**Hand-over after the visit: autonomous underwater vehicle for a student contest team**

The team needs an untethered vehicle that hovers through a pool course on its own. It must find a gate and buoys by sight, hit a target with two small torpedoes, drop two markers into bins and bring up pipe frames. We build one a year. Cost matters moderately: a middle-priced one-off.

**Duty**
- Chlorinated fresh water to 12 m, IP68.
- Move ahead at 0.4 m/s, move sideways, turn on the spot, and hold depth while level.
- See forwards and downwards. Take a bearing on a sound source of up to 30 kHz.
- Lift one or two flooded PVC frames of 27 mm pipe, 1 kg each in air.
- One hour of practice between charges.
- It will touch gate posts and walls, so the propellers need shrouding.

**Limits**
- At most 1.25 m long, 0.65 m wide and 0.45 m high, cables included, to pass their crate and the contest's gauge.
- Target mass 24 kg in air; two people lift it into the water.

**Given by the customer**
- Their computer is a mini-ITX board, 170 x 170 mm.
- Their chargers suit motor packs of 18.5 V nominal. Packs are charged out in the open, and poolside water must not reach the electronics meanwhile.

**Safety and service**
- It must come up by itself when power fails.
- A diver must be able to stop it from outside, and a broken stop lead must also stop it.
- Students change boards between runs, so the electronics must open without tools.

**Our shop**
A general prototype shop: mills, lathes, routers, saws, presses, printers and a welding bay. Regular suppliers do sheet work, castings, mouldings, extrusions, forgings, coatings and circuit boards. Catalogue marine, pneumatic and electrical parts are easy to get.

---

## What 12 m and 0.4 m/s ask for

- Pressure: 1,000 x 9.81 x 12 = 0.118 MPa.
- Drag ahead, taking the front as a full rectangle with a coefficient of 1: 0.5 x 1,000 x 0.58 x 0.38 x 0.4² = 18 N.
- Load: PVC is 1.4 times as dense as water, so a 1 kg frame weighs 9.81 x (1 - 1/1.4) = 2.8 N submerged.
- Sound at 30 kHz has a wavelength of 50 mm, so hydrophones must stand less than 25 mm apart.

## The main choices

| Question | Chosen | Alternative and why it loses |
|---|---|---|
| Thrusters | Three pairs, along x, y and z | Four at 45 degrees push harder, but each takes (175 + 94) x 0.707 = 190 mm of width; outside a 350 mm frame that makes 730 mm |
| Electronics hull | Welded box with a clear lid | A tube round the same decks (220 wide, 142 high) needs a 262 mm bore, and everything must be drawn out on its leads |
| Packs | Own pod at the stern | Packs in the hull mean opening it wet for every charge |
| Tools | Compressed air | Electric drives need a sealed motor at each of six tools |
| Side frames | 10 mm acetal | 5 mm aluminium weighs about the same in air, but 8.5 kg/m² in water against 4.1 |

## Six thrusters, five motions

One bought thruster gives 17 N, just under the drag, so two drive ahead and steer. Two more push sideways, at x = -335 and 514. The bow unit has the shorter arm: a pure sidestep gives 17 + 17 x 335/514 = 28 N. The last two stand upright at x = ±257 and hold depth and pitch. Roll is left to buoyancy.

The grippers hang at x = 383, behind the aft vertical unit. With 1 kg in each, the load is 5.6 N. At 12 m about 2.2 N of lift remains, so the pair must supply 3.4 N and a moment of 5.6 x 0.383 = 2.1 N m. The aft unit then gives (3.4 + 2.1/0.257)/2 = 6 N of its 17.

The three units outside the frame wear cages of two rings and four posts. Ring guards stand over the vertical ones.

## A flat box under pressure

The hull is 278 x 268 x 174 mm. The floor is 12 mm plate, pocketed to 6 mm and to 4 mm in the middle. Beside the weld, where it is 6 mm thick, the stress is 0.308 x 0.118 x 254²/6² = 65 MPa, about 0.6 of what welded 6061 yields at. The same moment bends the 5 mm wall: 65 x 6²/5² = 94 MPa, nearly 0.9 of that yield, so a thicker wall has to be worked out.

The lid is 15 mm acrylic: 0.287 x 0.118 x 270²/15² = 11 MPa, and it bows by 2.7 mm. A 10 mm lid would see 25 MPa, too much for acrylic that is loaded again and again. The flange is relieved by 0.2 mm inside the seal, so that the bowed lid bears outside it. At 12 m the lid dips by 3.14 x 2.7/270 x 9 = 0.3 mm at the flange's inner edge, so the relief must be deeper.

The 3.53 mm cord lies in a 2.7 mm groove, a squeeze of 24%. At some 4 N/mm over 1.04 m that is 4.2 kN, or 520 N for each of eight latches rated 2,000 N. They stand on cemented pads, so no hole enters the lid.

## Packs that leave the vehicle

The 18.5 V, 6.6 Ah motor pack and a 14.8 V, 5 Ah logic pack ride on a sled in a sealed tube. Six thrusters at their 5.8 A limit draw 35 A; the pack has a 50 A fuse, and the power board one of 40 A. The two packs' plugs differ in thread from each other and from the thrusters' plugs.

## Tools on one bottle

A 0.15 litre bottle feeds 7 bar to launchers, droppers and grippers. Each gripper's 10 mm cylinder closes by drawing in its 4 mm rod: 66 mm² x 0.7 MPa = 46 N, or 41 N after friction. Through the slotted jaws that is about 14 N on each side of a 27 mm pipe. Hooks under the pipe carry its weight. Without current each gripper's valve springs back and drives the rod out, which opens the jaws; a pulled key therefore drops the frames too.

## Pieces and how they are made

At one vehicle a year nothing repays a mould or die.

| Family | Material | Process and what it asks |
|---|---|---|
| Side plates, rails, holders, gripper bodies | Acetal | Routed; rounded inner corners, threads cut in a jig |
| Bent cross members, camera tray, battery sled | Aluminium 5052-H32 | Laser-cut, bent at a radius of one thickness, anodised |
| Hull | Aluminium 6061-T6 | Bent walls, milled floor, TIG welded; seal face cut after welding |
| Lid, sensor box | Acrylic | Milled |
| Bridge links, electronics trays | Acrylic | Laser-cut; the links are annealed before cementing |
| Camera housings, battery tube | Aluminium 6061-T6 | Turned, anodised |
| Pod caps | Acetal | Turned |
| Cage posts | Stainless 316 | Turned |
| Torpedoes, cylinder steadies | PA12 | Sintered |

Thrusters, latches, cylinders, valves, connectors, cameras, hydrophones, packs and bumpers are bought. The cross members sit in 1 mm deep seats in the side plates, which hold them square.

## Stopping, cables and hoses

A magnet in a pull-off key holds a reed contact closed. Pulling the key or breaking its lead opens the motor relay and the valve supply and releases the drivers' OFF line, which stops all three drivers, so a welded relay alone cannot keep a propeller turning.

The hull's two end walls have twenty sealed ports, sixteen of them for leads. Leads from outside the frame pass through the plates' windows. The inertial unit rides on a bridge over the lid, away from the motors. Its two cables swing with the bridge.

## Order of assembly and service

1. Weld, machine and anodise the hull; fit the ports and electronics.
2. Bolt on the starboard plate, seat the cross members with their units, then close with the port plate.
3. Add side thrusters, grippers, feet and trim weights; lower in the pod; connect the plugs.
4. Fit guards, lid and bridge; load torpedoes and markers.

To reach the boards, slacken one thumb nut, swing the bridge aside and open eight latches. To charge, unplug the pod, run back four nuts and lift it straight up; then open the vent plug, so that gas from the packs cannot throw the cap, take out its three screws and draw the sled by its handle.

## Check against the brief

The model that follows lacks the grilles and the other changes asked for in this text, and is not to be released without them.

| Target | Verdict |
|---|---|
| 1.25 x 0.65 x 0.45 m | Met: 1,132 x 578 mm, and about 410 mm to the top of the cable loops, or 440 with the jaws shut below the feet |
| 24 kg in air | Missed: about 28 kg, an estimate |
| 12 m, IP68 | To be tested: the floor and lid are strong enough by calculation, the walls have too little in hand, the seals are unproven |
| 0.4 m/s | To be tested: 34 N against 18 N |
| Sideways, turning, level depth | Thrust suffices; control to be tested |
| One hour | To be tested: allows a mean of 6.6 A for the motors; all six at their rating last 15 minutes |
| Lift one or two frames | To be tested: thrust suffices, but one frame alone heels the vehicle by about 7 degrees, which no thruster rights: higher floats and lower weights would lessen the heel, but to stay level it needs a gripper on the centreline |
| Two torpedoes, two markers | Carried; aim to be tested |
| Cameras, 30 kHz bearing | Views both ways met; the 22 mm spacing suits 30 kHz, bearings to be tested |
| Surfaces without power | Estimated lift 3.4 N at the surface and 2.2 N at 12 m: enough when empty, too little at 12 m with one frame still gripped, and at any depth with two; the grippers' valves therefore spring back and open the jaws when power fails. The drop is to be tested with both frames; with the bottle empty the jaws may stay shut, and the need is then missed, until each gripper gets a spring that opens it |
| Outside stop | Met, broken lead included |
| Opens without tools | Met |
| Dry electronics while charging | Met |
| Shrouded propellers | Met against posts; missed against fingers, which can still reach in: each duct needs a grille at both ends, with openings to ISO 13857. How the grilles hold on the bought ducts has to be worked out, and the thrust measured again |
| Middle-priced | Not costed; to be priced before release |
| Computer, 170 x 170 mm | Met: its tray is 232 x 220 mm |
| 18.5 V chargers | Met for the motor pack; the team must say if they also charge 14.8 V, or the logic pack needs its own |
| Chlorinated water | 316 and anodised aluminium suit it; chlorine slowly attacks acetal, so the vehicle must be rinsed after use, and the 420 steel markers and tail plugs also dried |

Mass follows volume here: a vehicle that barely floats must weigh what it displaces, and the roomy hull displaces about 13 litres. Getting to 24 kg means a smaller hull: 4 litres less leaves 121 mm of height at this length and width, and the decks need 142. Will the team accept 28 kg? The torpedo tubes' mouths stand 25 mm ahead of the nose bar, so on a bare bar a head-on bump would meet acrylic first, and splinters could cut a swimmer. Two rubber bumpers therefore reach 60 mm ahead of the bar, 35 mm beyond the tubes. Full thrust gives 0.4 x (34/18)^0.5 = 0.55 m/s; with as much water again dragged along, a bump brings 0.5 x 56 x 0.55² = 8.5 J. Against a 27 mm post, one bumper, 26 mm high and of 3.6 N/mm² rubber, has 3.6 x 27 x 26/60 = 42 N/mm and is squashed by (2 x 8,500/42)^0.5 = 20 mm. That leaves 15 mm for the bite of the bar's edge. The bumpers weigh 0.7 N in water, for which two trim weights are left out. A level pipe at the tubes' own height passes over the bumpers and still meets acrylic; the tubes must change to polycarbonate, which does not splinter. The bumpers stand 130 mm apart, and a post that comes between them meets the bow camera's bezel, 21 mm ahead of the bar, with no rubber to soften it: a third bumper, below the camera's view, is still to be drawn. The cages are light, and a hard knock will bend their posts, which have to be made thicker.

design.py (build123d, millimetres) builds the pieces and their assembly, and ends with product, the parts list, where each made piece names the folder of its shop programs. Its other words: bodies: what moves as one, the first standing still; joins: how the copies of a body hold; joints: a tree, each at 0 in the pose drawn; loops: pins that close a linkage; followers: pushed along until they touch; cables: drawn only; order: each copy with the way it comes from, and how far; show: about six seconds of the product at work; yearly: how many are made in a year; spec: the ratings, loads, sizes and flows of such a product; drives: what moves each axis; tools: tool points with their payload; balances: it walks, flies, swims or balances. Part 1 of 4:

FILE: design.py
"""2.0, a hovering autonomous underwater vehicle. The bow points to -x, port is -y."""

import math
from collections import defaultdict

from build123d import *


# ---- Fasteners, seals and stock
PITCH = {3: 0.5, 4: 0.7, 5: 0.8, 6: 1, 10: 1.5}
CLEAR = {3: 3.4, 4: 4.5, 5: 5.5, 6: 6.6, 10: 10.2}
GROOVE = {1.5: (2.1, 1.15), 2: (2.7, 1.5), 2.5: (3.3, 1.9), 3.53: (4.7, 2.7)}  # cord: width, depth
STUD = {3: 6, 4: 10}  # male thread of a hexagon spacer
INSERT = {3: 4, 4: 5}  # hole for a threaded insert
CLINCH_HOLE, WASHER = 5.4, {4: 0.8, 6: 1.6}
SHEET, THIN, HEAVY = 3, 2, 4  # aluminium; each bends at a radius of its thickness
ACETAL = 10
MAGNET_D, MAGNET_BORE, MAGNET_T, MAGNET_SEAT = 12, 5, 3, 12.1

# ---- Frame; outlines are corners (x, height, radius)
FRAME_IN = 165
FRAME_OUT = FRAME_IN + ACETAL
SEAT, SEAT_PLAY, SEAT_R = 1, 0.3, 4  # each cross member is located by a seat in the side plates
SPAN = FRAME_IN + SEAT
FRAME_BOTTOM, FRAME_TOP = 6, 260
NOSE_Z, TAIL_Z = 190, 132
PLATE_OUTLINE = [(-486, NOSE_Z, 2), (-436, FRAME_TOP, 22), (436, FRAME_TOP, 42), (470, 222, 25), (468, 176, 16), (422, 168, 8),
                 (422, 128, 6), (470, 128, 4), (470, 100, 10), (442, 86, 15), (438, 40, 20), (408, FRAME_BOTTOM, 30),
                 (-478, FRAME_BOTTOM, 18), (-496, 38, 14), (-456, 116, 18), (-412, 130, 14), (-410, NOSE_Z, 14)]
PLATE_WINDOWS = [
    [(-390, 100, 16), (-305, 100, 22), (-266, 162, 20), (-268, 194, 14), (-390, 194, 12)],
    [(-474, 36, 10), (-346, 36, 14), (-324, 82, 10), (-442, 82, 14)],
    [(-220, 176, 14), (22, 176, 16), (56, 226, 10), (-62, 228, 30), (-95, 242, 30), (-184, 242, 22)],
    [(50, 177, 10), (158, 177, 14), (184, 204, 14), (244, 204, 8), (250, 177, 10), (326, 177, 12), (326, 242, 12), (92, 242, 22)],
    [(-240, 139, 7), (-165, 139, 7), (-165, 157, 7), (-240, 157, 7)],
    [(-316, 34, 10), (-112, 34, 14), (-92, 94, 14), (-264, 94, 16)],
    [(5, 112, 14), (203, 112, 14), (203, 143, 14), (5, 143, 14)],
    [(-38, 34, 10), (138, 34, 12), (164, 94, 12), (-4, 98, 18)],
    [(164, 32, 10), (386, 32, 18), (406, 92, 12), (200, 92, 16)],
    [(273, 112, 12), (364, 112, 10), (356, 146, 12), (273, 146, 12)],
]
ROUND_WINDOW, ROUND_WINDOW_D = (236, 128), 30
POD_WINDOW, POD_WINDOW_SIZE = (396, 217), (92, 60)
RAIL_SCREW_Z = 251
# The bow eyes are screwed on; the stern eyes are cut with the plates, and leave the way above the battery pod free
EYE_X, EYE_SCREWS, EYE_SLOT, EYE_SLOT_RISE, EYE_RISE = -358, (-31, 0, 31), (22, 13), 19, 33
STERN_EYE_X, STERN_EYE_BLEND = 394, 10
FOOT_X, FOOT_T, FOOT_SCREW, FOOT_SCREW_Z, FOOT_BORE = (-345, 245), 20, 9, 19, 13
TAB_HOLE, TAB_H = 16, 24  # from the outer face of a bent cross member to its screws, and to the end of its tabs
NOSE_BAR_X, NOSE_ARM, NOSE_SCREW_X, TAIL_BAR_X, TAIL_SCREW_X = -502, 92, (-452, -420), (416, 531), (430, 454)
BUMPER_Y, BUMPER_W, BUMPER_REACH, BUMPER_FOOT, BUMPER_DROP = 111, 92, 60, (27, 11), 15  # even squashed, they reach beyond the launch tubes
BUMPER_HOLES = [(x, y) for x in (7, 21) for y in (-39, 39)]
NOSE_FIXINGS = [(x, side * BUMPER_Y + y) for side in (-1, 1) for x, y in BUMPER_HOLES]
TAIL_FIXINGS = [(-4, side * y) for side in (-1, 1) for y in (136, 152)]  # spare threads, filled by their screws
BAR_W, BAR_SCREW = 40, 10
HYDROPHONE_BAR_X, HYDROPHONE_Z, ARRAY_AT = -440, 102, (-490, 105)  # ahead of every motor and float
HYDROPHONE_PITCH = 22  # under half a wavelength at 30 kHz
HYDROPHONES = [(ARRAY_AT[0] + a * HYDROPHONE_PITCH / 2, ARRAY_AT[1] + b * HYDROPHONE_PITCH / 2) for a in (-1, 1) for b in (-1, 1)]
# Two floats lie high beside the hull, and stacks of weights low behind three of the feet: their sum sets the lift, their share pitch and roll
FLOAT_SIZE, TRIM_SIZE = (278, 82, 30), (80, 24, 3)  # the lift outlasts what the hull and lid give way at 12 m
FLOAT_NOTCH = (40, 24)  # in the top edge, round each keeper and the way of its U-bolt
TRIM_STACKS = {-1: (6, 2), 1: (2, 0)}  # port and starboard: at the bow, at the stern; a stack takes up to nine

# ---- Thrusters; their own z runs from the can's end to the duct's outlet, and the mounting pad faces x
THRUSTER_L, CAN_D, DUCT_D, DUCT_L, PROPELLER_D = 175, 46, 94, 60, 76
PAD_X, PAD_Z, PAD_SIZE, THRUSTER_CABLE_X = 30, 70, (26, 40), 12
PAD_HOLES = [(y, z) for y in (-7, 7) for z in (-12, 12)]
CAGE_D, CAGE_BORE, CAGE_POST_R, CAGE_EAR_R, CAGE_Z, CAGE_L, CAGE_STUD = 112, 96, 52, 43, 105, 80, 7
CAGE_POST_ANGLES = (100, 163, 197, 260)  # from the mount: one at each flank, and a close pair opposite
CAGE_POSTS = [(CAGE_POST_R * math.cos(math.radians(a)), CAGE_POST_R * math.sin(math.radians(a))) for a in CAGE_POST_ANGLES]
SADDLE_H, RAIL_BOSS, RAIL_T, RAIL_H, RAIL_SINK = 24, 28, 10, 28, 10
SURGE_X, SURGE_Z = -222, 122
SURGE_Y = FRAME_OUT + RAIL_BOSS + PAD_X
RAIL_ENDS, RAIL_SCREWS = (-245, -6), [(x, z) for x in (-236, -16) for z in (-7, 7)]
HEAVE_X, HEAVE_Z = 257, 38
BEAM_X, BEAM_Z, BEAM_H, BEAM_TAB, BEAM_TAB_H, BEAM_SCREW = HEAVE_X - PAD_X - SHEET, 123, 52, 36, 44, 18
BOW_SWAY_X, BOW_SWAY_Y, SWAY_BAR_Z = -335, 25, 91
BOW_SWAY_Z = SWAY_BAR_Z + ACETAL / 2 + SADDLE_H + PAD_X
STERN_SWAY_X, STERN_SWAY_Y = 514, -110
STERN_SWAY_Z = TAIL_Z + SADDLE_H + PAD_X
GUARD_D, GUARD_BORE, GUARD_LIP_D, GUARD_H, GUARD_SCREW_R = 134, 102, 110, 18, 61
GUARD_Z = FRAME_TOP - HEAVY
BLOCK_SIZE, BLOCK_SIDE_SCREW, BLOCK_TOP_SCREW = (80, 22, 16), 32, 20

# ---- Hull
HULL_L, HULL_W, HULL_R, HULL_Z, HULL_H = 278, 268, 24, 101, 174
WALL_T, FLOOR_T, FLOOR_POCKET, FLOOR_WELL, FLOOR_WELL_IN = 5, 12, 6, 8, -35  # 0.6 of the welds' yield at 12 m deep
FLANGE_T, FLANGE_OUT, FLANGE_IN, SEAL_IN = 8, 8, -8, -1
FLANGE_RELIEF = 0.2  # inside the groove, so that the lid, bowed by the water, bears outside its seal
WALL_Z, WALL_H = HULL_Z + FLOOR_T, HULL_H - FLOOR_T - FLANGE_T
SEAL_Z, LID_CORD = HULL_Z + HULL_H, 3.53
LID_OUT, LID_T, LID_REBATE = 6, 15, 2
LID_TOP = SEAL_Z + LID_T - LID_REBATE
LUG_X, LUG_Z, LUG_SIZE, LUG_SCREW = 78, 160, (12, 25), 6.5
PORT_Y, PORT_Z = (-72, -36, 0, 36, 72), (198, 150)
PORT_SEAL, PORT_CORD = 11, 1.5  # the O-ring under each M10 fitting
SOCKET_END, PLUG_GRIP, PLUG_L = 14, 8.5, 28  # keyed connectors, each locked by an M12 x 1 sleeve
PLUG_END = SOCKET_END - PLUG_GRIP + PLUG_L
ENTRY_AT, ENTRY_THREAD, ENTRY_SEAL, ENTRY_SHANK, ENTRY_END = (PORT_Y[-1], PORT_Z[0]), 20, (22, 2), 10, 24  # the motor lead's way through the aft wall
MOTOR_LEAD, MOTOR_CORE, LOGIC_CORE = 12, 4.5, 2.2  # over the sheath of 2 x 6 mm2; over a core of 6 mm2, and of 1.5 mm2
LATCH_X, LATCH_Y = 72, 57
LATCH_PAD, LATCH_PAD_X, LATCH_PAD_T = (42, 36), -22.5, 8  # cemented on, so that no hole enters the lid
LATCH_Z = LID_TOP + LATCH_PAD_T
LATCH_HOLES = [(x, y) for x in (-27, -11) for y in (-9.5, 9.5)]  # from the lid's edge
BAIL_X, BAIL_Y, BAIL_Z, TRUNNION_Z, TRUNNION_D, LATCH_PIVOT = 9, 11, -46, 21, 7, (10.5, 0, 8)
LATCH_OPEN, LATCH_SET = 56, 0.25  # the nuts take up this gap at the keeper and set the pull; it is drawn before they do
CATCH_AT, CATCH_SIZE, CATCH_WIRE = (-12, 20, 15), 12, 1.5  # the square thumb loop of each latch's safety catch
KEEPER_PAD, KEEPER_SCREW_Y, KEEPER_SCREW_Z = (25, 32), 6.5, -54

# ---- Electronics
TRAY_SIZE, TRAY_T, DECK_H, BOARD_T, BOARD_LIFT = (232, 220), 6, 55, 1.6, 8
DECK_POSTS = [(x, y) for x in (-106, 106) for y in (-100, 100)]
LOWER_TRAY_TOP = WALL_Z + TRAY_T
UPPER_TRAY_TOP = LOWER_TRAY_TOP + DECK_H + TRAY_T
COMPUTER_AT = (-20, 0)
COMPUTER_HOLES = [(-78.65, 74.84), (78.83, 51.98), (-78.65, -80.1), (78.83, -80.1)]  # mini-ITX
CONVERTER_AT, CONVERTER_HOLES = (92, 0), [(0, -34), (0, 34)]
SONAR_AT, SONAR_HOLES = (50, -88), [(-34, 0), (34, 0)]
PANEL_AT, PANEL_SIZE, PANEL_HOLES, PANEL_Z = (-10, 104), (130, 18, 18), [(-69, 0), (69, 0)], LOWER_TRAY_TOP + 70
PANEL_SOCKETS, ETHERNET = range(-54, 55, 18), 2  # the others are USB
POWER_AT, POWER_SIZE = (-57, 48), (104, 84)
CONTROL_AT, CONTROL_SIZE = (-57, -46), (104, 92)
DRIVER_X, DRIVER_Y, DRIVER_SIZE, DRIVER_RISE = 54, (-28, 22, 72), (100, 62), 44
DRIVER_FOOT_HOLES = [(-35, 14), (35, 14)]
BOARD_HOLE_IN = 4.5
POWER_PLUGS = {"J1": (-38, 16), "J2": (42, -22), "J3": (42, 0), "J4": (42, 22), "J5": (-32, -34), "J6": (-12, -34), "J7": (16, -34)}
CONTROL_PLUGS = {"J1": (-30, -37), "J2": (10.5, -37), "J3": (44, -24), "J4": (44, 0), "J5": (44, 24), "J6": (29, 39), "J7": (-44, 6), "J8": (-44, 22), "J9": (-8, 39)}
DRIVER_PLUGS = {"J1": (0, 21), "J2": (-27, 21), "J3": (27, 21), "J4": (0, -25)}
CONTROLLERS = [(-24, 1), (8, 1)]  # for the tools and sensors; for the thrusters
LEAK_PROBE_AT = (-124, -70)

# ---- Camera pods; their own z runs from the cap's back to the bezel's face
CAMERA_D, CAMERA_BORE, CAMERA_FLANGE_D, CAMERA_CAP_D = 88, 80, 110, 104
CAMERA_CAP_T, CAMERA_SPIGOT, COLLAR_L, COLLAR_THREAD, CAMERA_FACE, CAMERA_FLANGE_T, BEZEL_T = 12, 18, 20, 86, 130, 7, 10
WINDOW_D, WINDOW_T, WINDOW_CLEAR, WINDOW_SEAL = 92, 6, 72, 84
CAP_SCREW_R, BEZEL_SCREW_R, CAP_GRIP_ANGLE = 47.5, 50.5, 70
RELIEF, RELIEF_RAMP = 1.5, 6  # the tubes' walls are thinned between their seals
CAMERA_RELIEF, POD_RELIEF_FROM = (34, 124), 38
CAMERA_POST_X, CAMERA_POST_L, CAMERA_PORT, CAMERA_SEALS, CAMERA_CAP_FLOOR = 26, 70, (0, 20), (18, 24.5), 14
BULKHEAD_X, BOW_Z, BULKHEAD_SCREW_Z, BULKHEAD_TAB_Z = -383, 235, (209, 227), (200, 237)
DOWN_CAMERA_X, CAMERA_TRAY_Z, CAMERA_TRAY_W, CAMERA_TRAY_SCREWS = -430, 10, 80, (-32, 0, 32)

# ---- Battery pod; its own z runs from port to starboard
POD_X, POD_Y, POD_Z = 395, -154, 212
POD_D, POD_END_D, POD_BORE, POD_SEAL_BORE, POD_TUBE_L = 109, 107, 102, 102.4, 264
POD_END_T, POD_CAP_T, POD_CAP_D, POD_CAP_FLOOR, POD_SPIGOT, POD_SCREW_IN = 8, 14, 108, 6, 26, 6
POD_MOUTH, POD_MOUTH_L = 103.8, 9  # lets the O-rings pass the screw holes untouched
POD_END_FLOOR = 3.5  # leaves a wall behind the blind thread of the centre screw
POD_SHOULDERS, POD_SEALS = (30, 234), (14, 20.5)  # along the tube
HOOP_T, HOOP_D, TIE_X, TIE_DROP, TIE_L = 6, 119, 58, 22, 372
POD_PORTS, POD_VALVE, POD_VENT = [(-10, -7), (20, -8)], (14, -32), (-14, -32)  # the motor pack's socket first
MOTOR_THREAD, MOTOR_SEAL, MOTOR_SOCKET_END, MOTOR_PLUG_GRIP, MOTOR_PLUG_L = 16, (18, 2), 22, 14, 46
BATTERY_SLEEVE = 14  # the logic pack's connector mates with none of the hull's M12 ones
HANDLE_Y, HANDLE_SCREW, HANDLE_H, HANDLE_BAR = 20, 36, 25, 7
SLED_HOLES, SLED_Y, SLED_FOOT, GROMMET_D, DISC_D, DISC_T = [(-18, 12), (18, 12)], 3, 19, 18, 101.4, 6
PACK_W, PACK_GAP, MOTOR_PACK, LOGIC_PACK = 60, 64, (38, 160), (26, 150)
SLED_L = PACK_GAP + MOTOR_PACK[1]
GROMMET_AT = (15, 0, 17)
# A fuse for each pack, back to back on the sled: length, width, height
FUSE_Z, FUSE_HOLES, MOTOR_FUSE, LOGIC_FUSE = 44, [(-22, 0), (22, 0)], (54, 20, 18), (32, 14, 12)
MOTOR_FUSE_STUD, LOGIC_FUSE_TAB = 15, 12  # from the middle to each terminal; a MIDI fuse has its holes 30 apart

# ---- Bridge and sensor box
BRIDGE_X, LINK_PITCH, LINK_W, LINK_T, LINK_GAP = -28, 62, 16, 8, 12
BRIDGE_FOOT_T, BRIDGE_PIN_Z, BRIDGE_SCREW_Z, BRIDGE_SCREW = 16, 263, 240, 7
BRIDGE_PIN_Y = FRAME_OUT + 9
FOOT_W, FORK_PLAY, FORK_LEAD, SLOT_LEAD = LINK_GAP + 2 * LINK_T, 0.4, 2, 1.5
LINK_ANGLES = (72, 8, 0, 0, 0, 0, 42)  # from port; two more links close the arch
SENSOR_X, SENSOR_Y, SENSOR_SIZE, SENSOR_H, SENSOR_WALL, SENSOR_FLOOR, SENSOR_LID_T = -37, 64, (104, 62), 28, 8, 10, 8
SENSOR_LID_HOLES, SENSOR_BOSS = [(-54, 0), (54, 0), (0, -33), (0, 33)], 7
SENSOR_PORT_X, SENSOR_PORT_Z = (-30, 30), SENSOR_FLOOR + 8.2  # the floor holds each nut by a flat
KEEL_LINK, KEEL_RISE, KEEL_PILOT = 4, 10, 2
IMU_SIZE, IMU_HOLES = (44, 24, 14), [(-27, -8), (27, -8)]
SENSOR_SEAL = ((95, 53), 8.5, 2)  # size, corner radius, cord

# ---- Gas system and tools
BOTTLE_X, BOTTLE_Y, BOTTLE_D, BOTTLE_L, HOLDER_Z, HOLDER_SCREW = 214, -126, 50, 112, (180, RAIL_SCREW_Z), 10
NECK_D, NECK_L, NECK_THREAD, NECK_SEAL, ADAPTER_BOSS, ADAPTER_SCREW, ADAPTER_FLANGE = 26, 9.5, 18, (18, 2), 1.5, 20, 5
ADAPTER_Z = HOLDER_Z[0] - ACETAL / 2
REGULATOR_X, REGULATOR_SCREW, REGULATOR_BACK = 310, 8, 22
TETHER_X, TETHER_D, CLIP_SCREW = -172, 12, 13
VALVE_X, VALVE_Z, VALVE_SIZE, VALVE_H, VALVE_WALL, VALVE_FLOOR, VALVE_LID_T = -63, 59, (136, 82), 48, 14, 6, 10
VALVE_SEAL = ((115, 61), 12, 2)
VALVE_MOUNTS = [(x, y) for x in (-15, 15) for y in (-34, 34)]
VALVE_LID_HOLES = [(x, y) for x in (-58, 0, 58) for y in (-36.5, 36.5)]
VALVE_PORTS, MANIFOLD_HOLES = [(x, y) for y in (9, -9) for x in range(-38, 19, 14)], [(x, y) for x in (-44, -10, 24) for y in (-19, 19)]
MANIFOLD_SEAL = (6, 1.5)
VALVE_CABLE, VALVE_RELIEF = (42, 0), (42, -19.5)
LAUNCHER_Y, LAUNCH_D, LAUNCH_BORE, LAUNCH_L = 88, 25, 21, 144
BREECH_D, BREECH_L, BREECH_SOCKET, BREECH_SCREW, TOOL_FLANGE_D, TOOL_FLANGE_T = 30, 28, 12, 17, 42, 6
TORPEDO_D, TORPEDO_L, TAIL_RING, TAIL_GAP = 15, 120, (20.4, 14), 1
SPIGOT_D, SPIGOT_BORE, SPIGOT_SEAT, SPIGOT_L = 6, 3, 6, 40  # the torpedo sits on this pipe
TAIL_PLUG, NOSE_WEIGHT, NOSE_WEIGHT_Z, AIR_ROOM_D = 6, (5, 20), 92, 11
TAIL_PLUG_Z = SPIGOT_L + MAGNET_T - TAIL_GAP
DROPPER_Y, DROPPER_D, DROPPER_H, DROPPER_DEPTH, DROPPER_SCREW, MARKER_D, MARKER_FALL = 112, 25, 62, 48, 17, 20, 41
DROPPER_MOUTH, DROPPER_LAND, DROPPER_LEAD, MARKER_PLAY = 21, 18, 2, 0.1  # the marker fits the land at the bore's end like a piston
GRIPPER_X, GRIPPER_TOP, GRIPPER_SIZE = 383, 80, (58, 30, 65)
CYLINDER_D, CYLINDER_L, CYLINDER_PORT_Z, STROKE = 15, 71, (6, 65), 25  # heights are from the cylinder's shoulder
CYLINDER_EYE, CYLINDER_END = 73, 83  # ISO 6432: the rear pivot, and the end of its boss
CYLINDER_NOSE, ROD_END, ROD_THREAD = 12, -28, 12  # ISO 6432, rod in: the nose is M12 x 1.25 and as long; the rod ends in M4
CLEVIS_Z, CLEVIS_D, CLEVIS_L, CLEVIS_FORK, CLEVIS_LOCK, CRANK_DROP, CRANK_SEAT = -18, 15, 30, 19, 5.5, 25, 3.97
JAW_X, JAW_ROOM_D, JAW_SLOT, JAW_SLOT_TOP, JAW_BORE = 14, 16, 8.8, -36, 6.1
JAW_FACE, JAW_PAD, JAW_PAD_Y = 1, 3, (-43, -27)  # shut, the pads stand 24 apart
JAW_Z, JAW_SWING = CLEVIS_Z - CRANK_DROP - STROKE / 2, 2 * math.degrees(math.atan2(STROKE / 2, JAW_X))
GRIPPER_SCREWS = [(-JAW_X, JAW_Z), (JAW_X, JAW_Z), (23, -7)]
STEADY_Z, STEADY_SCREW_Z, STEADY_SEAM = (16, 107), 99, 0.8
SWITCH_X, SWITCH_Z, SWITCH_SCREW_Z, SWITCH_D, SWITCH_L, SWITCH_NOSE_D, SWITCH_NOSE_L = 284, 221, (163, RAIL_SCREW_Z), 32, 30, 20, 18
SWITCH_STUD, REED_SEAT, REED_DEPTH, KEY_VENT, KEY_LEAD = 16, 8.2, 59, 3, (0.5, 1.5)
KEY_L, KEY_STEP, KEY_WAIST, KEY_WAIST_D = 32, 24, (9, 20), 27
LANYARD_HOLE, LANYARD_Z, LANYARD_AT = 2.5, 28, (312, 163)

X, Y, Z = Vector(1, 0, 0), Vector(0, 1, 0), Vector(0, 0, 1)
SIDES = (-1, 1)
ON_BASE = (Align.CENTER, Align.CENTER, Align.MIN)
UNDER_TOP = (Align.CENTER, Align.CENTER, Align.MAX)


# ======== Features that many pieces share

def outline(corners):
    """A sketch through corners (x, y, radius)."""
    with BuildSketch() as sketch:
        Polygon(*[c[:2] for c in corners])
        for x, y, radius in corners:
            if radius:
                fillet(sketch.vertices().sort_by_distance((x, y, 0))[0], radius)
    return sketch.sketch


def both_sides(corners):
    """Corners of one half, followed by their mirror image in the x axis."""
    return corners + [(x, -y, r) for x, y, r in reversed(corners)]


def circle_of(radius, count, start=0):
    return [(radius * math.cos(a), radius * math.sin(a)) for a in (math.radians(start + 360 * k / count) for k in range(count))]


def level(points, z):
    return [(x, y, z) for x, y in points]


def moved(points, by):
    return [(x + by[0], y + by[1]) for x, y in points]


def board_holes(size):
    return [(a * (size[0] / 2 - BOARD_HOLE_IN), b * (size[1] / 2 - BOARD_HOLE_IN)) for a in SIDES for b in SIDES]


def drilled(points, along, d, depth):
    with Locations(*[Plane(p, z_dir=along) for p in points]):
        Cylinder(d / 2, depth, align=ON_BASE, mode=Mode.SUBTRACT)


def tapped(points, along, d, depth):
    """Blind threads, with the tap drill's run-out below them."""
    drilled(points, along, d, depth)
    drilled(points, along, d - PITCH[d], depth + 2 * PITCH[d])


def turned(profile):
    """Revolves corners (radius, z) or (radius, z, blend) about z."""
    revolve(Plane.XZ * outline([(*c, 0)[:3] for c in profile]), Axis.Z)


def seal_groove(size, radius, cord, z):
    """An O-ring groove in a top face, along a rounded rectangle."""
    width, depth = GROOVE[cord]
    with BuildSketch(Plane.XY.offset(z)) as groove:
        RectangleRounded(size[0] + width, size[1] + width, radius + width / 2)
        RectangleRounded(size[0] - width, size[1] - width, radius - width / 2, mode=Mode.SUBTRACT)
    extrude(groove.sketch, -depth, mode=Mode.SUBTRACT)


def piston_grooves(bore, cord, places):
    """O-ring grooves in a spigot that enters this bore."""
    width, depth = GROOVE[cord]
    with BuildSketch(Plane.XZ) as grooves:
        with Locations(*[(bore / 2, z) for z in places]):
            Rectangle(2 * depth, width)
    revolve(grooves.sketch, Axis.Z, mode=Mode.SUBTRACT)


def face_grooves(points, seal, z, way):
    """Grooves for O-rings (bore, cord) in a face at this height; way: into the metal."""
    (bore, cord), (width, depth) = seal, GROOVE[seal[1]]
    with BuildSketch(Plane.XY.offset(z)) as grooves, Locations(*points):
        Circle((bore + cord + width) / 2)
        Circle((bore + cord - width) / 2, mode=Mode.SUBTRACT)
    extrude(grooves.sketch, depth, dir=way, mode=Mode.SUBTRACT)


def relieved(bore, start, end):
    """Corners of a bore of this radius that is opened out between two heights, from the top down."""
    return [(bore, end), (bore + RELIEF, end - RELIEF_RAMP), (bore + RELIEF, start + RELIEF_RAMP), (bore, start)]


def radial(radius, count, start, z):
    """Radial screws: each one's place, and the way outward."""
    return [((x, y, z), Vector(x, y).normalized()) for x, y in circle_of(radius, count, start)]


def channel(plan, tab, screws, t=SHEET):
    """A cross member: the web as in plan, with a tab bent up at each side plate and holes for its clinch nuts."""
    with BuildSketch(Plane.YZ) as section:
        RectangleRounded(2 * SPAN, 200, 2 * t, align=(Align.CENTER, Align.MIN))
        with Locations((0, t)):
            RectangleRounded(2 * (SPAN - t), 200, t, align=(Align.CENTER, Align.MIN), mode=Mode.SUBTRACT)
    with BuildSketch(Plane.XZ) as side:
        add(outline(tab))
        Rectangle(400, 4 * t)
    extrude(section.sketch, 150, both=True)
    extrude(plan, 100, dir=Z, mode=Mode.INTERSECT)
    extrude(side.sketch, FRAME_OUT, both=True, mode=Mode.INTERSECT)
    drilled([(x, -FRAME_OUT, z) for x, z in screws], Y, CLINCH_HOLE, 2 * FRAME_OUT)


def angle_bracket(width, foot, height, t):
    """The upright stands on y = 0, and the foot runs to +y."""
    section = outline([(0, 0, 2 * t), (foot, 0, 0), (foot, t, 0), (t, t, t), (t, height, 0), (0, height, 0)])
    extrude(Plane.YZ * section, width / 2, both=True)


def hull_line(out):
    """Length, width and corner radius of a line that far outside the hull's wall."""
    return HULL_L + 2 * out, HULL_W + 2 * out, HULL_R + out


def frame(origin, z=Z, x=None):
    return Plane(origin, x_dir=x, z_dir=z).location


def latch_frames():
    """On the latch pads, over the lid's edge, x pointing outward."""
    length, width, _ = hull_line(LID_OUT)
    return [frame((a * LATCH_X, b * width / 2, LATCH_Z), x=b * Y) for b in SIDES for a in SIDES] + [
        frame((a * length / 2, b * LATCH_Y, LATCH_Z), x=a * X) for a in SIDES for b in SIDES]


def bridge_joints():
    """(y, z) of the bridge's bolts, from port to starboard."""
    joints, last = [Vector(-BRIDGE_PIN_Y, BRIDGE_PIN_Z)], Vector(BRIDGE_PIN_Y, BRIDGE_PIN_Z)
    for angle in LINK_ANGLES:
        joints.append(joints[-1] + (X * LINK_PITCH).rotate(Axis.Z, angle))
    gap = last - joints[-1]
    knee = joints[-1] + (gap.normalized() * LINK_PITCH).rotate(Axis.Z, math.degrees(math.acos(gap.length / 2 / LINK_PITCH)))
    return [(p.X, p.Y) for p in (*joints, knee, last)]


def plate_holes(side):
    """{diameter: [(x, z)]} of one side plate; 4 and 5 are threads."""
    def pair(x, z, half):
        return [(x - half, z), (x + half, z)]

    loose = [(x, NOSE_Z - HEAVY + TAB_HOLE) for x in NOSE_SCREW_X] + [(x, TAIL_Z - TAB_HOLE) for x in TAIL_SCREW_X]
    loose += [(BULKHEAD_X + TAB_HOLE, z) for z in BULKHEAD_SCREW_Z] + [(DOWN_CAMERA_X + x, CAMERA_TRAY_Z + TAB_HOLE) for x in CAMERA_TRAY_SCREWS]
    loose += [(a * (BEAM_X + BEAM_TAB), BEAM_Z + b * BEAM_SCREW) for a in SIDES for b in SIDES]
    loose += pair(BOW_SWAY_X, SWAY_BAR_Z, BAR_SCREW)
    loose += [(EYE_X + x, RAIL_SCREW_Z) for x in EYE_SCREWS] + pair(side * HEAVE_X, RAIL_SCREW_Z, BLOCK_SIDE_SCREW)
    large = [(a * LUG_X, LUG_Z + b * LUG_SCREW) for a in SIDES for b in SIDES]
    if side < 0:
        loose += [p for z in HOLDER_Z for p in pair(BOTTLE_X, z, HOLDER_SCREW)] + [(SWITCH_X, z) for z in SWITCH_SCREW_Z] + [LANYARD_AT]
    else:
        loose += pair(REGULATOR_X, RAIL_SCREW_Z, REGULATOR_SCREW) + pair(HYDROPHONE_BAR_X, HYDROPHONE_Z, BAR_SCREW)
        large += moved(VALVE_MOUNTS, (VALVE_X, VALVE_Z))
    small_threads = pair(BRIDGE_X, BRIDGE_SCREW_Z, BRIDGE_SCREW) + moved(GRIPPER_SCREWS, (GRIPPER_X, GRIPPER_TOP))
    small_threads += [(GRIPPER_X, GRIPPER_TOP + STEADY_SCREW_Z)] + [(TETHER_X + CLIP_SCREW, RAIL_SCREW_Z)] * (side < 0)
    large_threads = moved(RAIL_SCREWS, (0, SURGE_Z)) + [p for x in FOOT_X for p in pair(x, FOOT_SCREW_Z, FOOT_SCREW)]
    return {CLEAR[4]: loose, CLEAR[5]: large, CLEAR[6]: pair(POD_X, POD_Z - TIE_DROP, TIE_X), 4: small_threads, 5: large_threads}


def plate_seats(side):
    """(x0, z0, x1, z1) of the seats in one side plate; a seat fits its member on one or two edges, and runs out past the others."""
    fit, past = SEAT_PLAY / 2, SEAT_R

    def lying(x0, z0, x1, z1):
        return x0 - past, z0 - fit, x1 + past, z1 + fit

    seats = [lying(x, BEAM_Z - BEAM_H / 2, x + BEAM_TAB_H, BEAM_Z + BEAM_H / 2) for x in (-BEAM_X - BEAM_TAB_H, BEAM_X)]
    seats += [lying(BULKHEAD_X, BULKHEAD_TAB_Z[0], BULKHEAD_X + TAB_H, BULKHEAD_TAB_Z[1]),
              lying(NOSE_BAR_X, NOSE_Z - HEAVY - past, NOSE_BAR_X + NOSE_ARM, NOSE_Z - HEAVY + TAB_H),
              lying(TAIL_BAR_X[0], TAIL_Z - TAB_H, TAIL_BAR_X[1], TAIL_Z + past),
              (DOWN_CAMERA_X - CAMERA_TRAY_W / 2 - fit, 0, DOWN_CAMERA_X + CAMERA_TRAY_W / 2 + fit, CAMERA_TRAY_Z + TAB_H + 2 * past)]
    bars = [(BOW_SWAY_X, SWAY_BAR_Z)] + [(HYDROPHONE_BAR_X, HYDROPHONE_Z)] * (side > 0)
    return seats + [lying(x - BAR_W / 2, z - ACETAL / 2, x + BAR_W / 2, z + ACETAL / 2) for x, z in bars]


# ======== Frame

def side_plate(side):
    with BuildPart() as plate:
        with BuildSketch() as plan:
            add(outline(PLATE_OUTLINE))
            with Locations((STERN_EYE_X, RAIL_SCREW_Z)):
                add(outline([(-30, 0, 0), (30, 0, 0), (11, EYE_RISE, 14), (-11, EYE_RISE, 14)]))
            roots = [plan.vertices().sort_by_distance((STERN_EYE_X + a * 25, FRAME_TOP, 0))[0] for a in SIDES]
            fillet(roots, STERN_EYE_BLEND)
            with Locations((STERN_EYE_X, RAIL_SCREW_Z + EYE_SLOT_RISE)):
                SlotOverall(*EYE_SLOT, mode=Mode.SUBTRACT)
            for window in PLATE_WINDOWS:
                add(outline(window), mode=Mode.SUBTRACT)
            with Locations(ROUND_WINDOW):
                Circle(ROUND_WINDOW_D / 2, mode=Mode.SUBTRACT)
            with Locations(POD_WINDOW):
                Ellipse(POD_WINDOW_SIZE[0] / 2, POD_WINDOW_SIZE[1] / 2, mode=Mode.SUBTRACT)
        extrude(amount=ACETAL)
        with BuildSketch(Plane.XY.offset(0 if side < 0 else ACETAL - SEAT)):
            for x0, z0, x1, z1 in plate_seats(side):
                with Locations(((x0 + x1) / 2, (z0 + z1) / 2)):
                    RectangleRounded(x1 - x0, z1 - z0, SEAT_R)
        extrude(amount=SEAT, mode=Mode.SUBTRACT)
        for d, points in plate_holes(side).items():
            drilled(level(points, 0), Z, d, ACETAL)
    return plate.part


def make_port_plate():
    return side_plate(-1)


def make_starboard_plate():
    return side_plate(1)


def make_lifting_eye():
    with BuildPart() as eye:
        with BuildSketch():
            add(outline([(-39, -7, 4), (39, -7, 4), (39, 9, 5), (26, 13, 12), (14, EYE_RISE, 14), (-14, EYE_RISE, 14), (-26, 13, 12), (-39, 9, 5)]))
            with Locations((0, EYE_SLOT_RISE)):
                SlotOverall(*EYE_SLOT, mode=Mode.SUBTRACT)
        extrude(amount=ACETAL)
        drilled([(x, 0, 0) for x in EYE_SCREWS], Z, 4, ACETAL)
    return eye.part


def make_foot():
    with BuildPart() as foot:
        extrude(outline([(-19, 0, 3), (19, 0, 3), (27, 35, 4), (-27, 35, 4)]), FOOT_T)
        screws = [(a * FOOT_SCREW, FOOT_SCREW_Z, FOOT_T) for a in SIDES]
        drilled(screws, -Z, CLEAR[5], FOOT_T)
        drilled(screws, -Z, FOOT_BORE, FOOT_T - ACETAL)
    return foot.part


def make_trim_weight():
    with BuildPart() as weight:
        with BuildSketch():
            RectangleRounded(*TRIM_SIZE[:2], 4)
        extrude(amount=TRIM_SIZE[2])
        drilled([(a * FOOT_SCREW, 0, 0) for a in SIDES], Z, CLEAR[5], TRIM_SIZE[2])
    return weight.part


def make_nose_bar():
    """x = 0 is the front edge."""
    width, arm, inner = 28, NOSE_ARM, FRAME_IN - 24
    plan = outline(both_sides([(0, SPAN, 0), (arm, SPAN, 0), (arm, inner, 5), (width + 16, inner, 20), (width, inner - 22, 20)]))
    with BuildPart() as bar:
        channel(plan, [(0, 0, 0), (arm, 0, 0), (arm, TAB_H, 5), (30, TAB_H, 5), (0, 10, 0)], [(x - NOSE_BAR_X, TAB_HOLE) for x in NOSE_SCREW_X], HEAVY)
        drilled(level(NOSE_FIXINGS, 0), Z, 4, HEAVY)
    return bar.part


def make_tail_bar():
    """Lies tabs down; x = 0 is under the thruster's axis."""
    (arm, half), inner = (x - STERN_SWAY_X for x in TAIL_BAR_X), FRAME_IN - 26
    plan = outline(both_sides([(half, SPAN, 0), (arm, SPAN, 0), (arm, inner, 8), (-half, inner - 6, 10)]))
    with BuildPart() as bar:
        channel(plan, [(arm, 0, 0), (half, 0, 0), (half, 14, 3), (-half, TAB_H, 20), (arm, TAB_H, 5)], [(x - STERN_SWAY_X, TAB_HOLE) for x in TAIL_SCREW_X], HEAVY)
        drilled(level(moved(PAD_HOLES, (0, -STERN_SWAY_Y - PAD_Z)), 0), Z, CLEAR[4], HEAVY)
        drilled(level(TAIL_FIXINGS, 0), Z, 4, HEAVY)
    return bar.part


def make_bulkhead():
    """x = 0 is the height of the camera's axis."""
    low, high = (z - BOW_Z for z in BULKHEAD_TAB_Z)
    with BuildSketch() as plan:
        add(outline(both_sides([(-57, 28, 40), (-24, 72, 30), (low, 145, 10), (low, SPAN, 0), (high, SPAN, 0), (high, 148, 10),
                                (22, 112, 30), (30, 66, 30), (57, 28, 40)])))
        Circle(34, mode=Mode.SUBTRACT)
        with Locations(*[(-13, a * 128) for a in SIDES]):
            SlotOverall(30, 18, rotation=90, mode=Mode.SUBTRACT)
    with BuildPart() as bulkhead:
        channel(plan.sketch, [(low, 0, 0), (high, 0, 0), (high, TAB_H, 5), (low, TAB_H, 5)], [(z - BOW_Z, TAB_HOLE) for z in BULKHEAD_SCREW_Z])
        drilled(level(circle_of(CAP_SCREW_R, 4, 45), 0), Z, CLEAR[4], SHEET)
        drilled([(0, a * LAUNCHER_Y, 0) for a in SIDES], Z, LAUNCH_D + 0.6, SHEET)
        drilled([(0, a * LAUNCHER_Y + b * BREECH_SCREW, 0) for a in SIDES for b in SIDES], Z, CLEAR[3], SHEET)
    return bulkhead.part


def make_camera_tray():
    half = CAMERA_TRAY_W / 2
    with BuildSketch() as plan:
        Rectangle(CAMERA_TRAY_W, 2 * SPAN)
        Circle(CAMERA_FLANGE_D / 2 + 3)
        Circle(WINDOW_CLEAR / 2 + 4, mode=Mode.SUBTRACT)
        with Locations(*[(0, a * y) for a in SIDES for y in (76, 144)]):
            SlotOverall(52, 18, mode=Mode.SUBTRACT)
    with BuildPart() as tray:
        channel(plan.sketch, [(-half, 0, 0), (half, 0, 0), (half, TAB_H, 5), (-half, TAB_H, 5)], [(x, TAB_HOLE) for x in CAMERA_TRAY_SCREWS])
        drilled(level(circle_of(BEZEL_SCREW_R, 6, 30), 0), Z, CLEAR[4], SHEET)
        drilled([(0, a * DROPPER_Y, 0) for a in SIDES], Z, MARKER_D + 2, SHEET)
        drilled([(b * DROPPER_SCREW, a * DROPPER_Y, 0) for a in SIDES for b in SIDES], Z, CLEAR[3], SHEET)
    return tray.part


def make_heave_beam():
    """x points up; the tabs leave room for the tips of the surge rails' screws."""
    half, pad = BEAM_H / 2, HEAVE_Z + PAD_Z - BEAM_Z
    with BuildSketch() as plan:
        Rectangle(BEAM_H, 2 * SPAN)
        add(outline(both_sides([(pad - 20, 14, 6), (-half, 30, 0), (0, 30, 0)])))
        with Locations(*[(0, a * y) for a in SIDES for y in (52, 116)]):
            RectangleRounded(20, 54, 8, mode=Mode.SUBTRACT)
    with BuildPart() as beam:
        channel(plan.sketch, [(-half, 0, 0), (half, 0, 0), (half, BEAM_TAB_H, 5), (-half, BEAM_TAB_H, 5)], [(a * BEAM_SCREW, BEAM_TAB) for a in SIDES])
        drilled([(pad + z, y, 0) for y, z in PAD_HOLES], Z, CLEAR[4], SHEET)
        drilled([(SURGE_Z + z - BEAM_Z, -FRAME_OUT, -x - BEAM_X) for x, z in RAIL_SCREWS[:2]], Y, CLEAR[6], 2 * FRAME_OUT)
    return beam.part


def make_sway_bar():
    with BuildPart() as bar:
        Box(BAR_W, 2 * SPAN, ACETAL)
        for side in SIDES:
            tapped([(a * BAR_SCREW, side * SPAN, 0) for a in SIDES], -side * Y, 4, 12.2)
        drilled(level(moved(PAD_HOLES, (0, BOW_SWAY_Y - PAD_Z)), -ACETAL / 2), Z, CLEAR[4], ACETAL)
    return bar.part


def make_hydrophone_bar():
    """In plan as it lies; it reaches forward from the starboard plate, and holds the array in open water."""
    (x, y), half = ARRAY_AT, HYDROPHONE_PITCH / 2 + 10
    fore, aft = HYDROPHONE_BAR_X - BAR_W / 2, HYDROPHONE_BAR_X + BAR_W / 2
    plan = outline([(fore, SPAN, 0), (fore, y + half + 14, 12), (x - half, y + half, 8), (x - half, y - half, 8), (x + half + 4, y - half, 8),
                    (aft, y + half + 18, 12), (aft, SPAN, 0)])
    with BuildPart() as bar:
        extrude(plan, ACETAL / 2, both=True)
        tapped([(HYDROPHONE_BAR_X + a * BAR_SCREW, SPAN, 0) for a in SIDES], -Y, 4, 12.2)
        drilled(level(HYDROPHONES, -ACETAL / 2), Z, CLEAR[10], ACETAL)
    return bar.part


# ======== Thruster mounts and guards

def make_surge_rail():
    """In plan, y = 0 on the side plate; one rail serves both sides."""
    fore, aft = RAIL_ENDS
    pad, half = SURGE_X + PAD_Z, PAD_SIZE[1] / 2
    plan = outline([(fore, 0, 0), (aft, 0, 0), (aft, RAIL_T, 2), (pad + half + 6, RAIL_T, 6), (pad + half, RAIL_BOSS, 2),
                    (pad - half, RAIL_BOSS, 2), (pad - half - 36, RAIL_T, 12), (fore, RAIL_T, 2)])
    with BuildPart() as rail:
        extrude(plan, RAIL_H / 2, both=True)
        drilled([(x, 0, z) for x, z in RAIL_SCREWS], Y, CLEAR[5], RAIL_T)
        screws = [(pad + x, 0, z) for z, x in PAD_HOLES]
        drilled(screws, Y, CLEAR[4], RAIL_BOSS)
        drilled(screws, Y, 8, RAIL_SINK)
    return rail.part


def make_saddle():
    with BuildPart() as saddle:
        with BuildSketch():
            RectangleRounded(*PAD_SIZE, 4)
        extrude(amount=SADDLE_H)
        drilled(level(PAD_HOLES, 0), Z, CLEAR[4], SADDLE_H)
    return saddle.part


def make_cage_ring():
    """Open toward the thruster's mount."""
    ears = [(0, a * CAGE_EAR_R) for a in SIDES]
    with BuildPart() as ring:
        with BuildSketch():
            Circle(CAGE_D / 2)
            Circle(CAGE_BORE / 2, mode=Mode.SUBTRACT)
            with Locations(*[(0, a * (CAGE_EAR_R + 3)) for a in SIDES]):
                SlotOverall(16, 10, rotation=90)
            Polygon((0, 0), (CAGE_D, -CAGE_D * 0.6), (CAGE_D, CAGE_D * 0.6), mode=Mode.SUBTRACT)
        extrude(amount=THIN)
        drilled(level(CAGE_POSTS + ears, 0), Z, CLEAR[3], THIN)
    return ring.part


def make_cage_post():
    stud = CAGE_STUD
    with BuildPart() as post:
        turned([(0, -stud), (1.1, -stud), (1.5, 0.4 - stud), (1.5, 0), (2.5, 0), (2.5, CAGE_L), (1.5, CAGE_L),
                (1.5, CAGE_L + stud - 0.4), (1.1, CAGE_L + stud), (0, CAGE_L + stud)])
    return post.part


def make_guard_ring():
    """z = 0 is the face under the bracket; the lip shows through it."""
    bore, lip, out = GUARD_BORE / 2, GUARD_LIP_D / 2, GUARD_D / 2
    with BuildPart() as ring:
        turned([(bore, -GUARD_H), (out - 1, -GUARD_H), (out, 1 - GUARD_H), (out, 0), (lip, 0), (lip, HEAVY), (lip - 1, HEAVY + 1),
                (bore + 1.5, HEAVY + 1), (bore, HEAVY - 0.5)])
        tapped(level(circle_of(GUARD_SCREW_R, 6), 0), -Z, 4, 11)
    return ring.part


def make_guard_bracket():
    """The arm runs to a side plate along y, and the lobe toward the hull along -x."""
    half = BLOCK_TOP_SCREW + 8
    with BuildPart() as bracket:
        with BuildSketch() as plan:
            Circle(GUARD_D / 2)
            add(outline([(-52, 30, 0), (52, 30, 0), (half, 84, 40), (half, FRAME_IN - 1, 7), (-half, FRAME_IN - 1, 7), (-half, 84, 40)]))
            add(outline([(-40, 48, 0), (-84, 22, 22), (-84, -28, 22), (-40, -48, 0)]))
            Circle(GUARD_LIP_D / 2 + 0.4, mode=Mode.SUBTRACT)
            with Locations((0, 116)):
                RectangleRounded(22, 76, 7, mode=Mode.SUBTRACT)
        extrude(amount=HEAVY)
        block_screws = [(a * BLOCK_TOP_SCREW, FRAME_IN - BLOCK_SIZE[1] / 2) for a in SIDES]
        drilled(level(circle_of(GUARD_SCREW_R, 6) + block_screws, 0), Z, CLEAR[4], HEAVY)
    return bracket.part


def make_guard_block():
    """y = 0 on the side plate, z = 0 under the bracket."""
    length, depth, height = BLOCK_SIZE
    with BuildPart() as block:
        extrude(outline([(-length / 2, 0, 0), (-length / 2, -depth, 8), (length / 2, -depth, 8), (length / 2, 0, 0)]), height, dir=-Z)
        tapped([(a * BLOCK_SIDE_SCREW, 0, RAIL_SCREW_Z - GUARD_Z) for a in SIDES], -Y, 4, 12)
        drilled([(a * BLOCK_TOP_SCREW, -depth / 2, 0) for a in SIDES], -Z, 4, height)
    return block.part


# ======== Hull

def make_hull_floor():
    length, width, _ = hull_line(-WALL_T - 2)
    x, y = (abs(v) - 9 for v in DECK_POSTS[0])
    quarter = [(length / 2, y, 9), (x, y, 6), (x, width / 2, 9)]
    with BuildPart() as floor:
        with BuildSketch():
            RectangleRounded(*hull_line(0))
        extrude(amount=FLOOR_T)
        pocket = outline(both_sides(quarter + [(-x, y, r) for x, y, r in reversed(quarter)]))
        extrude(Plane.XY.offset(FLOOR_T) * pocket, FLOOR_POCKET, dir=-Z, mode=Mode.SUBTRACT)
        with BuildSketch(Plane.XY.offset(FLOOR_T)):
            RectangleRounded(*hull_line(FLOOR_WELL_IN)[:2], 40)
        extrude(amount=-FLOOR_WELL, mode=Mode.SUBTRACT)
        tapped(level(DECK_POSTS, FLOOR_T), -Z, 4, 6)
    return floor.part


def make_hull_wall():
    """One end wall with half of each side; the seams lie amidships."""
    with BuildPart() as wall:
        with BuildSketch():
            RectangleRounded(*hull_line(0))
            RectangleRounded(*hull_line(-WALL_T), mode=Mode.SUBTRACT)
            Rectangle(HULL_L, 2 * HULL_W, align=(Align.MIN, Align.CENTER), mode=Mode.INTERSECT)
        extrude(amount=WALL_H)
        drilled([(HULL_L / 2, y, z - WALL_Z) for y in PORT_Y for z in PORT_Z], -X, CLEAR[10], WALL_T)
    return wall.part


def make_aft_hull_wall():
    """One of its ports is opened out for the motor lead."""
    y, z = ENTRY_AT
    with BuildPart() as wall:
        add(make_hull_wall())
        drilled([(HULL_L / 2, y, z - WALL_Z)], -X, ENTRY_THREAD + 0.2, WALL_T)
    return wall.part


def make_hull_flange():
    with BuildPart() as flange:
        with BuildSketch():
            RectangleRounded(*hull_line(FLANGE_OUT))
            RectangleRounded(*hull_line(FLANGE_IN), mode=Mode.SUBTRACT)
        extrude(amount=FLANGE_T)
        seal_groove(hull_line(SEAL_IN)[:2], hull_line(SEAL_IN)[2], LID_CORD, FLANGE_T)
        with BuildSketch(Plane.XY.offset(FLANGE_T)):
            RectangleRounded(*hull_line(SEAL_IN))
        extrude(amount=-FLANGE_RELIEF, mode=Mode.SUBTRACT)
    return flange.part


def make_hull_lug():
    """z runs from the hull's wall to the side plate."""
    reach = FRAME_IN - HULL_W / 2
    with BuildPart() as lug:
        Box(*LUG_SIZE, reach, align=ON_BASE)
        tapped([(0, a * LUG_SCREW, reach) for a in SIDES], -Z, 5, 17)
    return lug.part


def make_keeper_pad():
    """z runs outward from the hull's wall; y = 0 is level with its screws."""
    width, height = KEEPER_PAD
    top = SEAL_Z - FLANGE_T - LATCH_Z - KEEPER_SCREW_Z
    with BuildPart() as pad:
        with Locations((0, top - height / 2)):
            Box(width, height, FLANGE_OUT, align=ON_BASE)
        tapped([(a * KEEPER_SCREW_Y, 0, FLANGE_OUT) for a in SIDES], -Z, 4, 5.1)  # blind: they leave the wall whole
    return pad.part


def make_lid():
    """z = 0 is the rim that seats on the flange; a shallow spigot centres it."""
    top = LID_TOP - SEAL_Z
    with BuildPart() as lid:
        with BuildSketch():
            RectangleRounded(*hull_line(LID_OUT))
        extrude(amount=top)
        chamfer(lid.edges().group_by(Axis.Z)[-1], 1)
        with BuildSketch():
            RectangleRounded(*hull_line(FLANGE_IN - 1))
        extrude(amount=-LID_REBATE)
    return lid.part


def make_latch_pad():
    """z = 0 is the face under the latch; its holes take threaded inserts."""
    with BuildPart() as pad:
        with BuildSketch(), Locations((LATCH_PAD_X, 0)):
            RectangleRounded(*LATCH_PAD, 5)
        extrude(amount=-LATCH_PAD_T)
        drilled(level(LATCH_HOLES, 0), -Z, INSERT[4], LATCH_PAD_T)
    return pad.part


# ======== Electronics rack

def tray(threads, windows):
    with BuildPart() as deck:
        with BuildSketch():
            RectangleRounded(*TRAY_SIZE, 8)
            for x, y, length, width in windows:
                with Locations((x, y)):
                    RectangleRounded(length, width, 6, mode=Mode.SUBTRACT)
        extrude(amount=TRAY_T)
        drilled(level(DECK_POSTS, 0), Z, CLEAR[4], TRAY_T)
        drilled(level(threads, 0), Z, 3, TRAY_T)
    return deck.part


def make_lower_tray():
    return tray(moved(COMPUTER_HOLES, COMPUTER_AT) + moved(CONVERTER_HOLES, CONVERTER_AT) + moved(PANEL_HOLES, PANEL_AT), [(*COMPUTER_AT, 136, 170)])


def make_upper_tray():
    threads = moved(board_holes(POWER_SIZE), POWER_AT) + moved(board_holes(CONTROL_SIZE), CONTROL_AT) + moved(SONAR_HOLES, SONAR_AT)
    threads += [p for y in DRIVER_Y for p in moved(DRIVER_FOOT_HOLES, (DRIVER_X, y))]
    vents = [(DRIVER_X, y - 16, 76, 16) for y in DRIVER_Y] + [(*at, 76, 66) for at in (POWER_AT, CONTROL_AT)]
    notch = (PANEL_AT[0], PANEL_AT[1] + 10, 2 * PANEL_HOLES[1][0] + 16, PANEL_SIZE[1] + 24)  # the deck lifts off past the socket panel
    return tray(threads, [*vents, notch])


def make_driver_bracket():
    with BuildPart() as bracket:
        angle_bracket(DRIVER_SIZE[0], 21, DRIVER_RISE + DRIVER_SIZE[1] / 2, SHEET)
        with BuildSketch(Plane.XZ), Locations((0, DRIVER_RISE)):
            RectangleRounded(78, 46, 6)
        extrude(amount=-SHEET, mode=Mode.SUBTRACT)
        drilled(level(DRIVER_FOOT_HOLES, 0), Z, CLEAR[3], SHEET)
        drilled([(x, 0, DRIVER_RISE + z) for x, z in board_holes(DRIVER_SIZE)], Y, 3, SHEET)
    return bracket.part


def board(size):
    with BuildPart() as pcb:
        with BuildSketch():
            RectangleRounded(*size, 3)
        extrude(amount=BOARD_T)
        drilled(level(board_holes(size), 0), Z, 3.2, BOARD_T)
    return pcb.part


def make_driver_board():
    return board(DRIVER_SIZE)


def make_power_board():
    return board(POWER_SIZE)


def make_control_board():
    return board(CONTROL_SIZE)

# ======== Camera pods

def make_camera_housing():
    bore, out, flange, thread = CAMERA_BORE / 2, CAMERA_D / 2, CAMERA_FLANGE_D / 2, COLLAR_THREAD / 2
    back, shoulder, step = CAMERA_CAP_T, CAMERA_CAP_T + COLLAR_L, CAMERA_FACE - CAMERA_FLANGE_T
    with BuildPart() as housing:
        turned([(bore, back + 2), (bore + 0.7, back), (thread - 0.8, back), (thread, back + 0.8), (thread, shoulder - 3), (thread - 1, shoulder - 3),
                (thread - 1, shoulder), (out, shoulder), (out, step, 2), (flange - 0.5, step), (flange, step + 0.5), (flange, CAMERA_FACE), (bore, CAMERA_FACE),
                *relieved(bore, *CAMERA_RELIEF)])
        face_grooves([(0, 0)], (WINDOW_SEAL, 2.5), CAMERA_FACE, -Z)
        drilled(level(circle_of(BEZEL_SCREW_R, 6, 30), CAMERA_FACE), -Z, 4, CAMERA_FLANGE_T)
    return housing.part


def make_camera_collar():
    thread, out = COLLAR_THREAD / 2, CAMERA_CAP_D / 2
    with BuildPart() as collar:
        turned([(thread, 0), (out - 1.5, 0), (out, 1.5), (out, COLLAR_L - 2), (out - 2, COLLAR_L), (thread, COLLAR_L)])
        tapped(level(circle_of(CAP_SCREW_R, 4, 45), 0), Z, 4, 12)
    return collar.part


def cap_grips():
    """Two screws in the cap's rim, by whose heads it is drawn out."""
    return radial(CAMERA_CAP_D / 2, 2, CAP_GRIP_ANGLE, CAMERA_CAP_T / 2)


def make_camera_cap():
    out, spigot, top = CAMERA_CAP_D / 2, CAMERA_BORE / 2 - 0.1, CAMERA_CAP_T + CAMERA_SPIGOT
    with BuildPart() as cap:
        turned([(0, 0), (out - 0.5, 0), (out, 0.5), (out, CAMERA_CAP_T - 1.5), (out - 1.5, CAMERA_CAP_T), (spigot, CAMERA_CAP_T),
                (spigot, top - 1), (spigot - 1, top), (spigot - 7, top), (spigot - 7, CAMERA_CAP_FLOOR), (0, CAMERA_CAP_FLOOR)])
        piston_grooves(CAMERA_BORE, 2.5, CAMERA_SEALS)
        drilled(level(circle_of(CAP_SCREW_R, 4, 45), 0), Z, CLEAR[4], CAMERA_CAP_T)
        drilled([(*CAMERA_PORT, 0)], Z, 10, CAMERA_CAP_FLOOR)
        tapped([(a * CAMERA_POST_X, 0, CAMERA_CAP_FLOOR) for a in SIDES], -Z, 3, 7)
        for at, way in cap_grips():
            tapped([at], -way, 4, 9.2)
    return cap.part


def make_bezel():
    """Its seat is bored to the measured thickness of the window's sheet."""
    seat, clear, out = WINDOW_D / 2 + 0.4, WINDOW_CLEAR / 2, CAMERA_FLANGE_D / 2
    with BuildPart() as bezel:
        turned([(seat, 0), (out, 0), (out, BEZEL_T - 0.5), (out - 0.5, BEZEL_T), (clear + 2, BEZEL_T), (clear, BEZEL_T - 2), (clear, WINDOW_T), (seat, WINDOW_T)])
        drilled(level(circle_of(BEZEL_SCREW_R, 6, 30), 0), Z, CLEAR[4], BEZEL_T)
    return bezel.part


def make_window():
    with BuildPart() as window:
        Cylinder(WINDOW_D / 2, WINDOW_T, align=ON_BASE)
    return window.part


# ======== Battery pod

def pod_screws(z, radius):
    return radial(radius, 3, 270, z)


def make_battery_tube():
    bore, seat, end, out, length = POD_BORE / 2, POD_SEAL_BORE / 2, POD_END_D / 2, POD_D / 2, POD_TUBE_L
    (near, far), mouth = POD_SHOULDERS, POD_MOUTH / 2
    inside = [(bore, POD_SPIGOT + 2), (seat, POD_SPIGOT + 2), (seat, POD_MOUTH_L + 2.5), (mouth, POD_MOUTH_L + 0.5), (mouth, 0.5), (mouth + 0.5, 0)]
    with BuildPart() as tube:
        turned([*inside, (end, 0), (end, near), (out, near), (out, far), (end, far), (end, length), *[(r, length - z) for r, z in reversed(inside)],
                *relieved(bore, POD_RELIEF_FROM, length - POD_RELIEF_FROM)])
        for z in (POD_SCREW_IN, length - POD_SCREW_IN):
            for at, way in pod_screws(z, end):
                drilled([at], -way, CLEAR[3], 5)
    return tube.part


def pod_plug(diameter, rim, floor):
    """z = 0 is the shoulder on the tube's end, and the spigot points to +z."""
    out, step, spigot = diameter / 2, POD_MOUTH / 2 - 0.1, POD_SEAL_BORE / 2 - 0.1
    inside = [(spigot - 10, POD_SPIGOT), (spigot - 10, floor), (0, floor)]
    turned([(0, -rim), (out - 2, -rim), (out, 2 - rim), (out, 0), (step, 0), (step, POD_MOUTH_L), (spigot, POD_MOUTH_L),
            (spigot, POD_SPIGOT - 1), (spigot - 1, POD_SPIGOT), *inside])
    piston_grooves(2 * spigot, 2.5, POD_SEALS)  # squeezed by a fifth, so that the cap draws by hand
    for at, way in pod_screws(POD_SCREW_IN, step):
        tapped([at], -way, 3, 7.2)


def make_battery_end():
    """Its centre thread takes a puller, and is otherwise filled by a screw."""
    with BuildPart() as end:
        pod_plug(POD_END_D, POD_END_T, POD_END_FLOOR)
        tapped([(0, 0, -POD_END_T)], Z, 4, 7)
    return end.part


def make_battery_cap():
    with BuildPart() as cap:
        pod_plug(POD_CAP_D, POD_CAP_T, POD_CAP_FLOOR)
        drilled(level(POD_PORTS[:1], -POD_CAP_T), Z, MOTOR_THREAD, POD_CAP_T + POD_CAP_FLOOR)
        drilled(level([POD_PORTS[1], POD_VALVE, POD_VENT], -POD_CAP_T), Z, 10, POD_CAP_T + POD_CAP_FLOOR)
        tapped([(a * HANDLE_SCREW, HANDLE_Y, -POD_CAP_T) for a in SIDES], Z, 4, 11.2)
        tapped(level(moved(SLED_HOLES, (0, SLED_Y)), POD_CAP_FLOOR), -Z, 4, 9.2)
    return cap.part


def make_battery_handle():
    """Stands on y = 0, the cap's face."""
    out, inner, under = HANDLE_SCREW + 6, HANDLE_SCREW - 6, HANDLE_H - HANDLE_BAR
    plan = outline([(-out, 0, 0), (-inner, 0, 0), (-inner, under, 6), (inner, under, 6), (inner, 0, 0), (out, 0, 0), (out, HANDLE_H, 2), (-out, HANDLE_H, 2)])
    screws = [(a * HANDLE_SCREW, HANDLE_H, 0) for a in SIDES]
    with BuildPart() as handle:
        extrude(plan, ACETAL / 2, both=True)
        drilled(screws, -Y, CLEAR[4], HANDLE_H)
    return handle.part


def make_battery_sled():
    """One foot is screwed to the cap, and the other to the disc."""
    with BuildPart() as sled:
        angle_bracket(PACK_W, SLED_FOOT, SLED_L / 2, THIN)
        mirror(about=Plane.XY.offset(SLED_L / 2))
        drilled(level(SLED_HOLES, 0), Z, CLEAR[4], THIN)
        drilled(level(SLED_HOLES, SLED_L), -Z, CLINCH_HOLE, THIN)
        drilled([GROMMET_AT], Y, GROMMET_D, THIN)
        drilled([(x, 0, FUSE_Z) for x, _ in FUSE_HOLES], Y, CLEAR[3], THIN)
    return sled.part


def make_sled_disc():
    """Slides in the tube, and bears the sled's far end."""
    with BuildPart() as disc:
        with BuildSketch():
            Circle(DISC_D / 2)
            with Locations((0, -26), (0, 34)):
                SlotOverall(44, 18, mode=Mode.SUBTRACT)
            with Locations((0, -3)):
                SlotOverall(82, 16, mode=Mode.SUBTRACT)
        extrude(amount=DISC_T)
        chamfer(disc.faces().sort_by(Axis.Z)[-1].outer_wire().edges(), 1)
        drilled(level(moved(SLED_HOLES, (0, SLED_Y)), 0), Z, CLEAR[4], DISC_T)
    return disc.part
